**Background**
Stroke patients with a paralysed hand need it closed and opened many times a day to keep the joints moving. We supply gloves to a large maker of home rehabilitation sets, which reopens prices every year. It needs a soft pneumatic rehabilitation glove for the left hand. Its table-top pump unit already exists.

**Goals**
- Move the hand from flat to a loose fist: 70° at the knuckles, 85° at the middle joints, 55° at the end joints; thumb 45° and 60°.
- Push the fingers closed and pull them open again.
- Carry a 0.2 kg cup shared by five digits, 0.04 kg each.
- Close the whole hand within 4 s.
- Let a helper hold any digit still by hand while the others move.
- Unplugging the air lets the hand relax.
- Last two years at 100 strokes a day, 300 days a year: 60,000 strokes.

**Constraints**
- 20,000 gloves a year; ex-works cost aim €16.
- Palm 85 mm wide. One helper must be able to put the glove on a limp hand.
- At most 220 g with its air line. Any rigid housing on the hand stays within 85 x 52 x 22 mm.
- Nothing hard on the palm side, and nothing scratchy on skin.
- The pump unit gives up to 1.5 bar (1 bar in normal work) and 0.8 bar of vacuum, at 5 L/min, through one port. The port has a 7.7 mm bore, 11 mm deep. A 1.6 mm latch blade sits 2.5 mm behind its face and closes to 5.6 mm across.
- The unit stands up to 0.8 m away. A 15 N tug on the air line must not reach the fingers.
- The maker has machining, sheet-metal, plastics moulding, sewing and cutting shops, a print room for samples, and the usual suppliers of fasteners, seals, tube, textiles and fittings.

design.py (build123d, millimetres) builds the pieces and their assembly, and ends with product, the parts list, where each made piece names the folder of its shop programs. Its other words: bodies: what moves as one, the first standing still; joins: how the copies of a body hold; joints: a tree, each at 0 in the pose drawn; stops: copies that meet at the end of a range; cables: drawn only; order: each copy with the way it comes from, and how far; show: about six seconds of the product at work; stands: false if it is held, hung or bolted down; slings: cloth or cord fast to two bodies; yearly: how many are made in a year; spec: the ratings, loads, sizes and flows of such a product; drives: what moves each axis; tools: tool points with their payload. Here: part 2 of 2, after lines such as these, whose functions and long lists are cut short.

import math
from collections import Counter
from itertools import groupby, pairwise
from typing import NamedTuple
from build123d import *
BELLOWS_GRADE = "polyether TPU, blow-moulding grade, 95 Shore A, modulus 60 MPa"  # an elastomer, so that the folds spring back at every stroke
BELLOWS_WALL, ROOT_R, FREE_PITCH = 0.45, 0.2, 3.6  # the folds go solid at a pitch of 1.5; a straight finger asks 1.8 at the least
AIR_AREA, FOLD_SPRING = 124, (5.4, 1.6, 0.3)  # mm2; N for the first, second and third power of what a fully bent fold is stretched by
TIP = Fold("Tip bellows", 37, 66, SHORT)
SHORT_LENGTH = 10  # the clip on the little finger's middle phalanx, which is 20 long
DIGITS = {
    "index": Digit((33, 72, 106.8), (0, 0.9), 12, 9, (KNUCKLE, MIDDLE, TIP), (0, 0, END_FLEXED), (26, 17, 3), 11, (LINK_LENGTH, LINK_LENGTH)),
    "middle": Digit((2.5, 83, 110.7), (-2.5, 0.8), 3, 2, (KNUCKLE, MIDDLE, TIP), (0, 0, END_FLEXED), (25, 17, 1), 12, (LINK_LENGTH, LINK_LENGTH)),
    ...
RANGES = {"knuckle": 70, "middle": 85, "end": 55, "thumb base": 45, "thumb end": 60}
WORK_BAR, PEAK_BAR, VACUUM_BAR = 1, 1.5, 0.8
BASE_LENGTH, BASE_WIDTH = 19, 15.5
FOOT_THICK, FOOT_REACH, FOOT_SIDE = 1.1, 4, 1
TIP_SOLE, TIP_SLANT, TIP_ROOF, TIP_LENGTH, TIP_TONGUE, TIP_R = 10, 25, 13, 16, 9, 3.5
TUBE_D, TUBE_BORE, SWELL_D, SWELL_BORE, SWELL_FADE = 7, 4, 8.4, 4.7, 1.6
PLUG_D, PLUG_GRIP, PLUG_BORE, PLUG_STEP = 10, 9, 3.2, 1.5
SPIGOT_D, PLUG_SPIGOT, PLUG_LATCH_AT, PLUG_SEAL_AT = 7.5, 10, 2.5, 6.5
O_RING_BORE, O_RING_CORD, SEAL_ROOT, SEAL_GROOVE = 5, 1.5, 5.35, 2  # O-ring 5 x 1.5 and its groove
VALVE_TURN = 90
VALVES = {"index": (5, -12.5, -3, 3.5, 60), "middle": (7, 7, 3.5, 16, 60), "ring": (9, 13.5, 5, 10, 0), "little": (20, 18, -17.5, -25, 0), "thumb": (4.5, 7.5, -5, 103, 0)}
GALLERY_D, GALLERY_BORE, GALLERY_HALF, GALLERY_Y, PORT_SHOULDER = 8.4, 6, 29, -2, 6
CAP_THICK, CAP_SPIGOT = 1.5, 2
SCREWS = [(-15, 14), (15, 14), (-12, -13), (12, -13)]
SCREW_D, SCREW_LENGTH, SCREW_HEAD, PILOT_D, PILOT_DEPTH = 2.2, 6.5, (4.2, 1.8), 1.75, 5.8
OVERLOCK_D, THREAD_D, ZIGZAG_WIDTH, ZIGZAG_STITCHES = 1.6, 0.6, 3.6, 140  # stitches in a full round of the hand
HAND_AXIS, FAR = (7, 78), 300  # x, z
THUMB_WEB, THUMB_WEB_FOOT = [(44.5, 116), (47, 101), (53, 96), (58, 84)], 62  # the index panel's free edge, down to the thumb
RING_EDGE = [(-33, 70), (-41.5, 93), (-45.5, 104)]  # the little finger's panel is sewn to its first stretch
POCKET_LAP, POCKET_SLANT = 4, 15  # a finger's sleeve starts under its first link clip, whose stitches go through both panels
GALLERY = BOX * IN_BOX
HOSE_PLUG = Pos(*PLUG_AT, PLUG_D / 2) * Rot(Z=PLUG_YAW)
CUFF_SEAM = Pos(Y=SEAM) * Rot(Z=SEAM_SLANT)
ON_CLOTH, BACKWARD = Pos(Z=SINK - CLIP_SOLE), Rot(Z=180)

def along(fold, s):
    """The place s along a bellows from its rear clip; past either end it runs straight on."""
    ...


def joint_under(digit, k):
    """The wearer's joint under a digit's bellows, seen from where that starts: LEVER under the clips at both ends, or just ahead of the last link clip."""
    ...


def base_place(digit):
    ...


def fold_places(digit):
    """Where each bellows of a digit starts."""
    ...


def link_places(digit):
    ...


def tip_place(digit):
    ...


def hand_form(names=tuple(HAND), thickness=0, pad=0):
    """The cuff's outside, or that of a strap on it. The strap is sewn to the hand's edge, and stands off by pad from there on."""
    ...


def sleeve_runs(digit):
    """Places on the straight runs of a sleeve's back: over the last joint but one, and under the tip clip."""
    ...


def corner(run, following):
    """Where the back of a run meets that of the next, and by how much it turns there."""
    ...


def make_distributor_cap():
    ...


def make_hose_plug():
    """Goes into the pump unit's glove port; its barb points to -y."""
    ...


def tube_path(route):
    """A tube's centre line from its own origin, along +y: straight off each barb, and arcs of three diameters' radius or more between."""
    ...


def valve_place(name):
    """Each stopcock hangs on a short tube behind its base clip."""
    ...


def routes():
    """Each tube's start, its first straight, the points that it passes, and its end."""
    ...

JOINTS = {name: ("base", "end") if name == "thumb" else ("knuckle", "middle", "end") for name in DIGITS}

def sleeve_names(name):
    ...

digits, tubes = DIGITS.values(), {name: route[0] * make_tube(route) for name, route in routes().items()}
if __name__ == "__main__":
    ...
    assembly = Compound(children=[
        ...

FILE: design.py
        GALLERY * Pos(X=GALLERY_HALF - CAP_THICK / 2) * Rot(Y=90) * make_distributor_cap(),  # Distributor cap-1
        tubes["Index feed tube"],  # Index feed tube-1
        tubes["Index valve tube"],  # Index valve tube-1
        tubes["Middle feed tube"],  # Middle feed tube-1
        tubes["Middle valve tube"],  # Middle valve tube-1
        tubes["Ring feed tube"],  # Ring feed tube-1
        tubes["Ring valve tube"],  # Ring valve tube-1
        tubes["Little feed tube"],  # Little feed tube-1
        tubes["Little valve tube"],  # Little valve tube-1
        tubes["Thumb feed tube"],  # Thumb feed tube-1
        tubes["Thumb valve tube"],  # Thumb valve tube-1
        tubes["Supply hose"],  # Supply hose-1
        HOSE_PLUG * make_hose_plug(),  # Hose plug-1
    ])


# ================================================================ product
BLUE, THREAD, BLACK, GREY, GLOSS, WHITE = "#1838b0 fabric", "#3a68d0 fabric", "#121212 fabric", "#2c3233 plastic", "#1c2021 plastic", "#f2f2ee plastic"
MADE = [
    (["Cuff", "Cuff binding", "Wrist strap", "Wrist hook tab", "Hook tab"], "fabric", BLACK),  # neoprene with a loop face; the binding is elastic tape, the tabs hook tape
    ([*[sleeve for name in DIGITS for sleeve in sleeve_names(name)], "Palm strap"], "fabric", BLUE),  # nylon-faced neoprene
    (list({fold.name: fold for digit in DIGITS.values() for fold in digit.chain}), "LDPE", "#161616 plastic"),
    (["Base clip", "Link clip", "Short clip", "Tip clip"], "PA6", GREY),
    (["Inlet nipple", "Nipple", "Short nipple", "Tip plug"], "PP", "black plastic"),
    (["Hose plug"], "acetal (POM)", WHITE),
    (["Box base", "Box cover", "Distributor", "Distributor cap"], "ABS", GLOSS),
    (["Face plate"], "PC", "#050505 plastic"),
]
pieces = {
    **{name: {"folder": name.lower().replace(" ", "_"), "material": material, "finish": finish, **({"flexible": True, "true_grade": BELLOWS_GRADE} if "bellows" in name else {})} for names, material, finish in MADE for name in names},
    **{name: {"bought": f"barbed plastic stopcock for {TUBE_BORE} mm tube, three-way, quarter turn, 3 bar, vents its outlet when turned off", "material": "PP", "finish": WHITE} for name in ("Valve body", "Valve plug")},
    **{name: {"bought": f"silicone tube {TUBE_BORE} x {TUBE_D}, cut to {tube_path(route)[0].length:.0f} mm", "material": "silicone", "finish": "#202424 rubber"} for name, route in routes().items()},
    "Screw": {"bought": f"TAPPING {SCREW_D}x{SCREW_LENGTH}"},
    "O-ring": {"bought": f"ORING {O_RING_BORE}x{O_RING_CORD}", "material": "rubber NBR"},
}
counts, bodies = Counter(), {"hand": []}
joins, joints, stops, drives, slings, tools, flows = [], [], [], [], [], [], []
base_steps, sleeve_steps, chain_steps, valve_steps = [], [], {}, []


def copy_of(piece):
    counts[piece] += 1
    return f"{piece}-{counts[piece]}"


def way(place, direction):
    return list((place * Pos(*direction)).position - place.position)


def span(digit, k, turn):
    """A bellows' length when its joint has turned so far from the drawn pose."""
    fold, joint = digit.chain[k], joint_under(digit, k)
    chord, half = (joint * Rot(X=-turn) * joint.inverse() * along(fold, fold.length)).position.length, math.radians(fold.bend + turn) / 2
    return chord * half / math.sin(half) if half else chord


def torque(digit, k, turn, bar):
    """N m at a joint: the air's thrust less the folds' own spring, on the arm that it has there, and less what it takes to bend the folds."""
    fold = digit.chain[k]
    stretch, arm = span(digit, k, turn) / fold.folds - FREE_PITCH, (span(digit, k, turn + 0.5) - span(digit, k, turn - 0.5)) / math.radians(1)
    spring = sum(rate * stretch**power for power, rate in enumerate(FOLD_SPRING, 1))
    stiffness = sum(power * rate * stretch ** (power - 1) for power, rate in enumerate(FOLD_SPRING, 1)) / fold.folds
    return ((bar / 10 * AIR_AREA - spring) * arm - stiffness * AIR_AREA / math.tau * math.radians(fold.bend + turn)) / 1000


def ratings(digit, k, straight, bent):
    """Rated: the lesser of the pull at the straight end and the push at the bent end. Peak: that push at the pump's full pressure,
    up to which the nipples' guides keep a straight bellows from kicking out."""
    rated = min(-torque(digit, k, straight, -VACUUM_BAR), torque(digit, k, bent, WORK_BAR))
    return {"rated": round(rated, 3), "peak": round(torque(digit, k, bent, PEAK_BAR), 3)}


def add_chain(name, digit):
    """One digit: a hinge, a sleeve and a bellows for each joint. Air lengthens the bellows over a finger that can't follow, so the digit curls; vacuum straightens it."""
    places, short = fold_places(digit), [link == SHORT_LENGTH for link in digit.links]
    clips = [copy_of("Base clip"), *[copy_of("Short clip" if small else "Link clip") for small in short], copy_of("Tip clip")]
    bellows = [copy_of(fold.name) for fold in digit.chain]
    nipples = [copy_of("Inlet nipple"), *[copy_of("Short nipple" if small else "Nipple") for small in short], copy_of("Tip plug")]
    panels = ["Cuff-1", *[f"{sleeve}-1" for sleeve in sleeve_names(name)]]
    seats = [base_place(digit), *link_places(digit), tip_place(digit) * Rot(X=TIP_SLANT)]
    sewing = [{"put": [clip], "from": way(seat, (0, 0, 1)), "travel": 20} for clip, seat in zip(clips, seats)]
    links, threading = ["hand", *[f"{name} {joint} link" for joint in JOINTS[name]]], [{"put": [nipples[0]]}]
    for k, (joint, fold, place) in enumerate(zip(JOINTS[name], digit.chain, places)):
        axis, hinge = f"{name} {joint}", place * joint_under(digit, k)
        full = RANGES.get(axis) or RANGES[joint]
        ends = [-digit.flexed[k], full - digit.flexed[k]]
        bodies[links[k + 1]] = [clips[k + 1], nipples[k + 1], *panels[k + 2 : k + 3], *bellows[k + 1 : k + 2]]
        joints.append({"name": axis, "type": "hinge", "on": links[k], "moves": links[k + 1], "at": list(hinge.position), "axis": way(hinge, (-1, 0, 0)), "range": ends, "flexes": bellows[k]})
        if axis in ("index knuckle", "middle knuckle"):  # these close on the thumb, unless it is straight
            joints[-1]["after"] = curl(thumb=(0, 0))
        drives.append({"joint": axis, "by": [bellows[k], clips[k + 1]], **ratings(digit, k, *ends), "speed": full})  # one digit's stroke takes a second, all five take two
        slings.append([panels[k + 1], links[k], links[k + 1]])
        joins.extend([bellows[k], nipple, "press"] for nipple in nipples[k : k + 2])
        joins.extend([bellows[k], clip, "snap"] for clip in clips[k : k + 2])
        joins.extend([panels[k + 1], other, "sew"] for other in (panels[k], clips[k + 1]))
        sleeve_steps.extend([{"group": f"{axis} panel", "steps": [{"put": [panels[k + 1]]}, sewing[k + 1]]}, {"put": [f"@{axis} panel"], "from": way(place, (0, 1, 0)), "travel": 30}])
        threading += [{"put": [bellows[k]], "from": way(place, (0, 1, 0)), "travel": 16}, {"put": [nipples[k + 1]], "from": way(place * along(fold, fold.length), (0, 1, 0)), "travel": 16}]
    joins.extend([clips[0], panel, "sew"] for panel in panels[:2])  # a base clip bridges the zigzag seam, with a row of stitches on either side
    joins.append([nipples[-1], clips[-1], "snap"])
    tools.append({"on": clips[-1], "at": list(tip_place(digit).position), "payload_kg": 0.04})  # a fifth of a cup
    base_steps.append(sewing[0])
    # The chain is limp, and its necks snap in from the side, clip by clip
    chain_steps[name] = [{"group": f"{name} chain", "steps": threading}, {"put": [f"@{name} chain"], "path": [way(places[0], (12, 0, 0)), way(places[0], (6, 40, 40))]}]
    return nipples[0]


def add_valve(name, digit, inlet):
    """A stopcock with its two tubes. Its own seal keeps it as set; turned off, it shuts the supply and vents its digit."""
    valve, shut = valve_place(name), VALVES[name][-1]
    body, plug = copy_of("Valve body"), copy_of("Valve plug")
    feed, short, joint = f"{name.title()} feed tube-1", f"{name.title()} valve tube-1", f"{name} valve"
    bodies[f"{name} plug"] = [plug]
    joints.append({"name": joint, "type": "hinge", "on": "hand", "moves": f"{name} plug", "at": list(valve.position), "axis": way(valve, (0, 0, -1)), "range": [-shut, VALVE_TURN - shut], "holds_by": [plug, body]})
    stops.extend({"joint": joint, "at": end - shut, "between": [plug, body]} for end in (0, VALVE_TURN))
    joins.extend([[short, inlet, "press"], [short, body, "press"], [feed, body, "press"], [feed, "Distributor-1", "press"]])
    valve_steps.extend([
        {"put": [short], "from": way(base_place(digit), (0, -1, 0)), "travel": 14},
        {"put": [body, plug], "from": way(valve, (0, -1, 0)), "travel": 9},
        {"put": [feed], "from": way(valve, (0, -1, 0)), "travel": 9},
    ])
    mouth, end = HOSE_PLUG * Pos(Y=PLUG_GRIP + PLUG_SPIGOT - 1), fold_places(digit)[-1] * along(TIP, TIP.length / 2)
    flows.append({"of": "air", "bar": PEAK_BAR, "in": list(mouth.position), "out": list(end.position), "open": {joint: -shut}, "shut": {joint: VALVE_TURN - shut}, "bore": 2.5})


def zigzags():
    """The stitches that join the blue back to the cuff, where they show between the base clips."""
    rim = section(hand_form(), Plane(CUFF_SEAM * Plane.XZ.location)).wire()
    ring = [rim @ (k / ZIGZAG_STITCHES) for k in range(ZIGZAG_STITCHES)]
    ring.sort(key=lambda p: math.atan2(p.X - HAND_AXIS[0], p.Z - HAND_AXIS[1]))
    stitches = [["hand", list(p + (0, (-1) ** k * ZIGZAG_WIDTH / 2, 0)), list((q - p).normalized())] for k, (p, q) in enumerate(pairwise(ring))]
    feet = [(base_place(digit) * ON_CLOTH).position for digit in DIGITS.values()]

    def shows(stitch):
        x, _, z = stitch[1]
        return z > THUMB_WEB_FOOT and x > RING_EDGE[0][0] and all(math.dist((x, z), (foot.X, foot.Z)) > BASE_WIDTH / 2 + FOOT_SIDE + THREAD_D for foot in feet)

    return [run for seen, group in groupby(stitches, shows) if seen and len(run := list(group)) > 3]


def overlock(name):
    """The seam of a finger pocket: along one edge from the first link clip, round the fingertip, and back along the other."""
    digit, links = DIGITS[name], [f"{name} {joint} link" for joint in JOINTS[name]]
    (width, depth, _), runs = digit.sleeve, sleeve_runs(digit)
    last, turn = corner(*runs[-2:])
    spots = [(links[-2], last * Pos(Y=-depth / 2)), (links[-1], last * Rot(X=-turn) * Pos(Y=depth / 2)), (links[-1], runs[-1] * Pos(Y=digit.nail - 0.7 * depth))]
    if name != "thumb":
        spots.insert(0, (links[0], runs[0] * Pos(Y=-POCKET_LAP)))
    out, back = ([[link, list((place * Pos(side * (width / 2 + OVERLOCK_D / 4), 0, -depth / 2)).position), way(place, (0, side, 0))] for link, place in spots[::side]] for side in (1, -1))
    return [*out, [links[-1], list((runs[-1] * Pos(0, digit.nail - OVERLOCK_D / 2, -depth / 2)).position), way(runs[-1], (-1, 0, 0))], *back]


def curl(**angles):
    """Joint values for digits that are bent so far from straight."""
    return {f"{name} {joint}": angle - drawn for name, bent in angles.items() for joint, angle, drawn in zip(JOINTS[name], bent, DIGITS[name].flexed)}


def turn(**angles):
    """Joint values for stopcocks that are turned so far toward shut."""
    return {f"{name} valve": angle - VALVES[name][-1] for name, angle in angles.items()}


for name, digit in DIGITS.items():
    add_valve(name, digit, add_chain(name, digit))
FLAT = (3, 0, 3)
OPEN_HAND = curl(index=FLAT, middle=FLAT, ring=FLAT, little=FLAT, thumb=(0, 0))
LAST_THREE = curl(ring=(55, 82, 45), little=(60, 80, 45), thumb=(44, 58))

product = {
    "name": "Pneumatic rehabilitation glove",
    "yearly": 20000,
    "pieces": pieces,
    "bodies": bodies,
    "joins": [
        *joins,
        # The five knuckle panels are butt-stitched side by side into one back, as far as the webs
        *[[f"{sleeve_names(one)[0]}-1", f"{sleeve_names(other)[0]}-1", "sew"] for one, other in pairwise(("thumb", "index", "middle", "ring", "little"))],
        # Each strap is sewn at one end; it reaches across the cuff's opening, and the tab under its other end hooks on to the cuff's loop face
        *[[piece, "Cuff-1", "sew"] for piece in ("Cuff binding-1", "Wrist strap-1", "Palm strap-1", "Box base-1")],
        ["Wrist hook tab-1", "Wrist strap-1", "sew"],
        ["Hook tab-1", "Palm strap-1", "sew"],
        ["Distributor cap-1", "Distributor-1", "glue"],  # solvent cement
        ["Face plate-1", "Box cover-1", "glue"],  # adhesive film, which peels off to free the screws
        ["Supply hose-1", "Distributor-1", "press"],
        ["Supply hose-1", "Hose plug-1", "press"],
    ],
    # The glove has no pivots: the hinges are the wearer's joints
    "joints": joints,
    "stops": stops,
    "drives": drives,
    "slings": slings,
    "tools": tools,
    # The glove has no electrics. Its one supply is air from the separate pump unit, 1.5 bar to 0.8 bar of vacuum at 5 l/min:
    # hose plug, supply hose, distributor, and for each digit a feed tube, a stopcock, a valve tube and its bellows in series.
    # The unit's pause key stops it, and pulling the plug vents every open digit; one that is turned off has vented at its stopcock.
    # The cords below are the threads of the zigzag and overlock seams
    "cables": [
        *[{"d": THREAD_D, "finish": THREAD, "through": run} for run in zigzags()],
        *[{"d": OVERLOCK_D, "finish": THREAD, "through": overlock(name)} for name in DIGITS],
    ],
    "order": [
        {"put": ["Cuff-1"]},
        {"put": ["Cuff binding-1"], "from": [0, -1, 0], "travel": 10},
        # The box base and every clip are sewn on while the blanks lie open and flat; darts and edge seams are shut after that
        {"put": ["Box base-1"], "from": [0, 0, 1], "travel": 20},
        *sleeve_steps,
        *base_steps,
        {"group": "wrist strap", "steps": [{"put": ["Wrist strap-1"]}, {"put": ["Wrist hook tab-1"], "from": [0, 0, 1], "travel": 10}]},
        {"group": "palm strap", "steps": [{"put": ["Palm strap-1"]}, {"put": ["Hook tab-1"], "from": [0, 0, 1], "travel": 10}]},
        {"put": ["@wrist strap"], "from": [0, 0, -1], "travel": 50},
        {"put": ["@palm strap"], "from": [0, 0, -1], "travel": 50},
        *[step for name in ("little", "ring", "middle", "index", "thumb") for step in chain_steps[name]],
        {"group": "distributor", "steps": [{"put": ["Distributor-1"]}, {"put": ["Distributor cap-1"], "from": [1, 0, 0], "travel": 10}]},
        {"put": ["@distributor"], "from": [0, 0, 1], "travel": 20},
        *valve_steps,
        {"put": ["Supply hose-1"], "from": [0, -1, 0], "travel": 20},
        {"group": "hose plug", "steps": [{"put": ["Hose plug-1"]}, {"put": ["O-ring-1"], "from": way(HOSE_PLUG, (0, 1, 0)), "travel": 10}]},
        {"put": ["@hose plug"], "from": way(HOSE_PLUG, (0, 1, 0)), "travel": 12},
        {"put": ["Box cover-1"], "from": [0, 0, 1], "travel": 25},
        {"put": [copy_of("Screw") for _ in SCREWS], "from": [0, 0, 1], "travel": 15},
        {"put": ["Face plate-1"], "from": [0, 0, 1], "travel": 10},
    ],
    "show": [
        {"move": turn(index=0, middle=0), "seconds": 0.5},
        {"move": OPEN_HAND, "seconds": 1.1},
        {"move": LAST_THREE | curl(index=(17, 52, 42), middle=(33, 55, 42)), "seconds": 1.4},
        {"move": OPEN_HAND, "seconds": 1.2},
        {"move": turn(index=VALVE_TURN, middle=VALVE_TURN), "seconds": 0.6},
        {"move": LAST_THREE, "seconds": 1.3},
    ],
    "stands": False,
    "spec": {"grams": 170, "flows": flows},
}
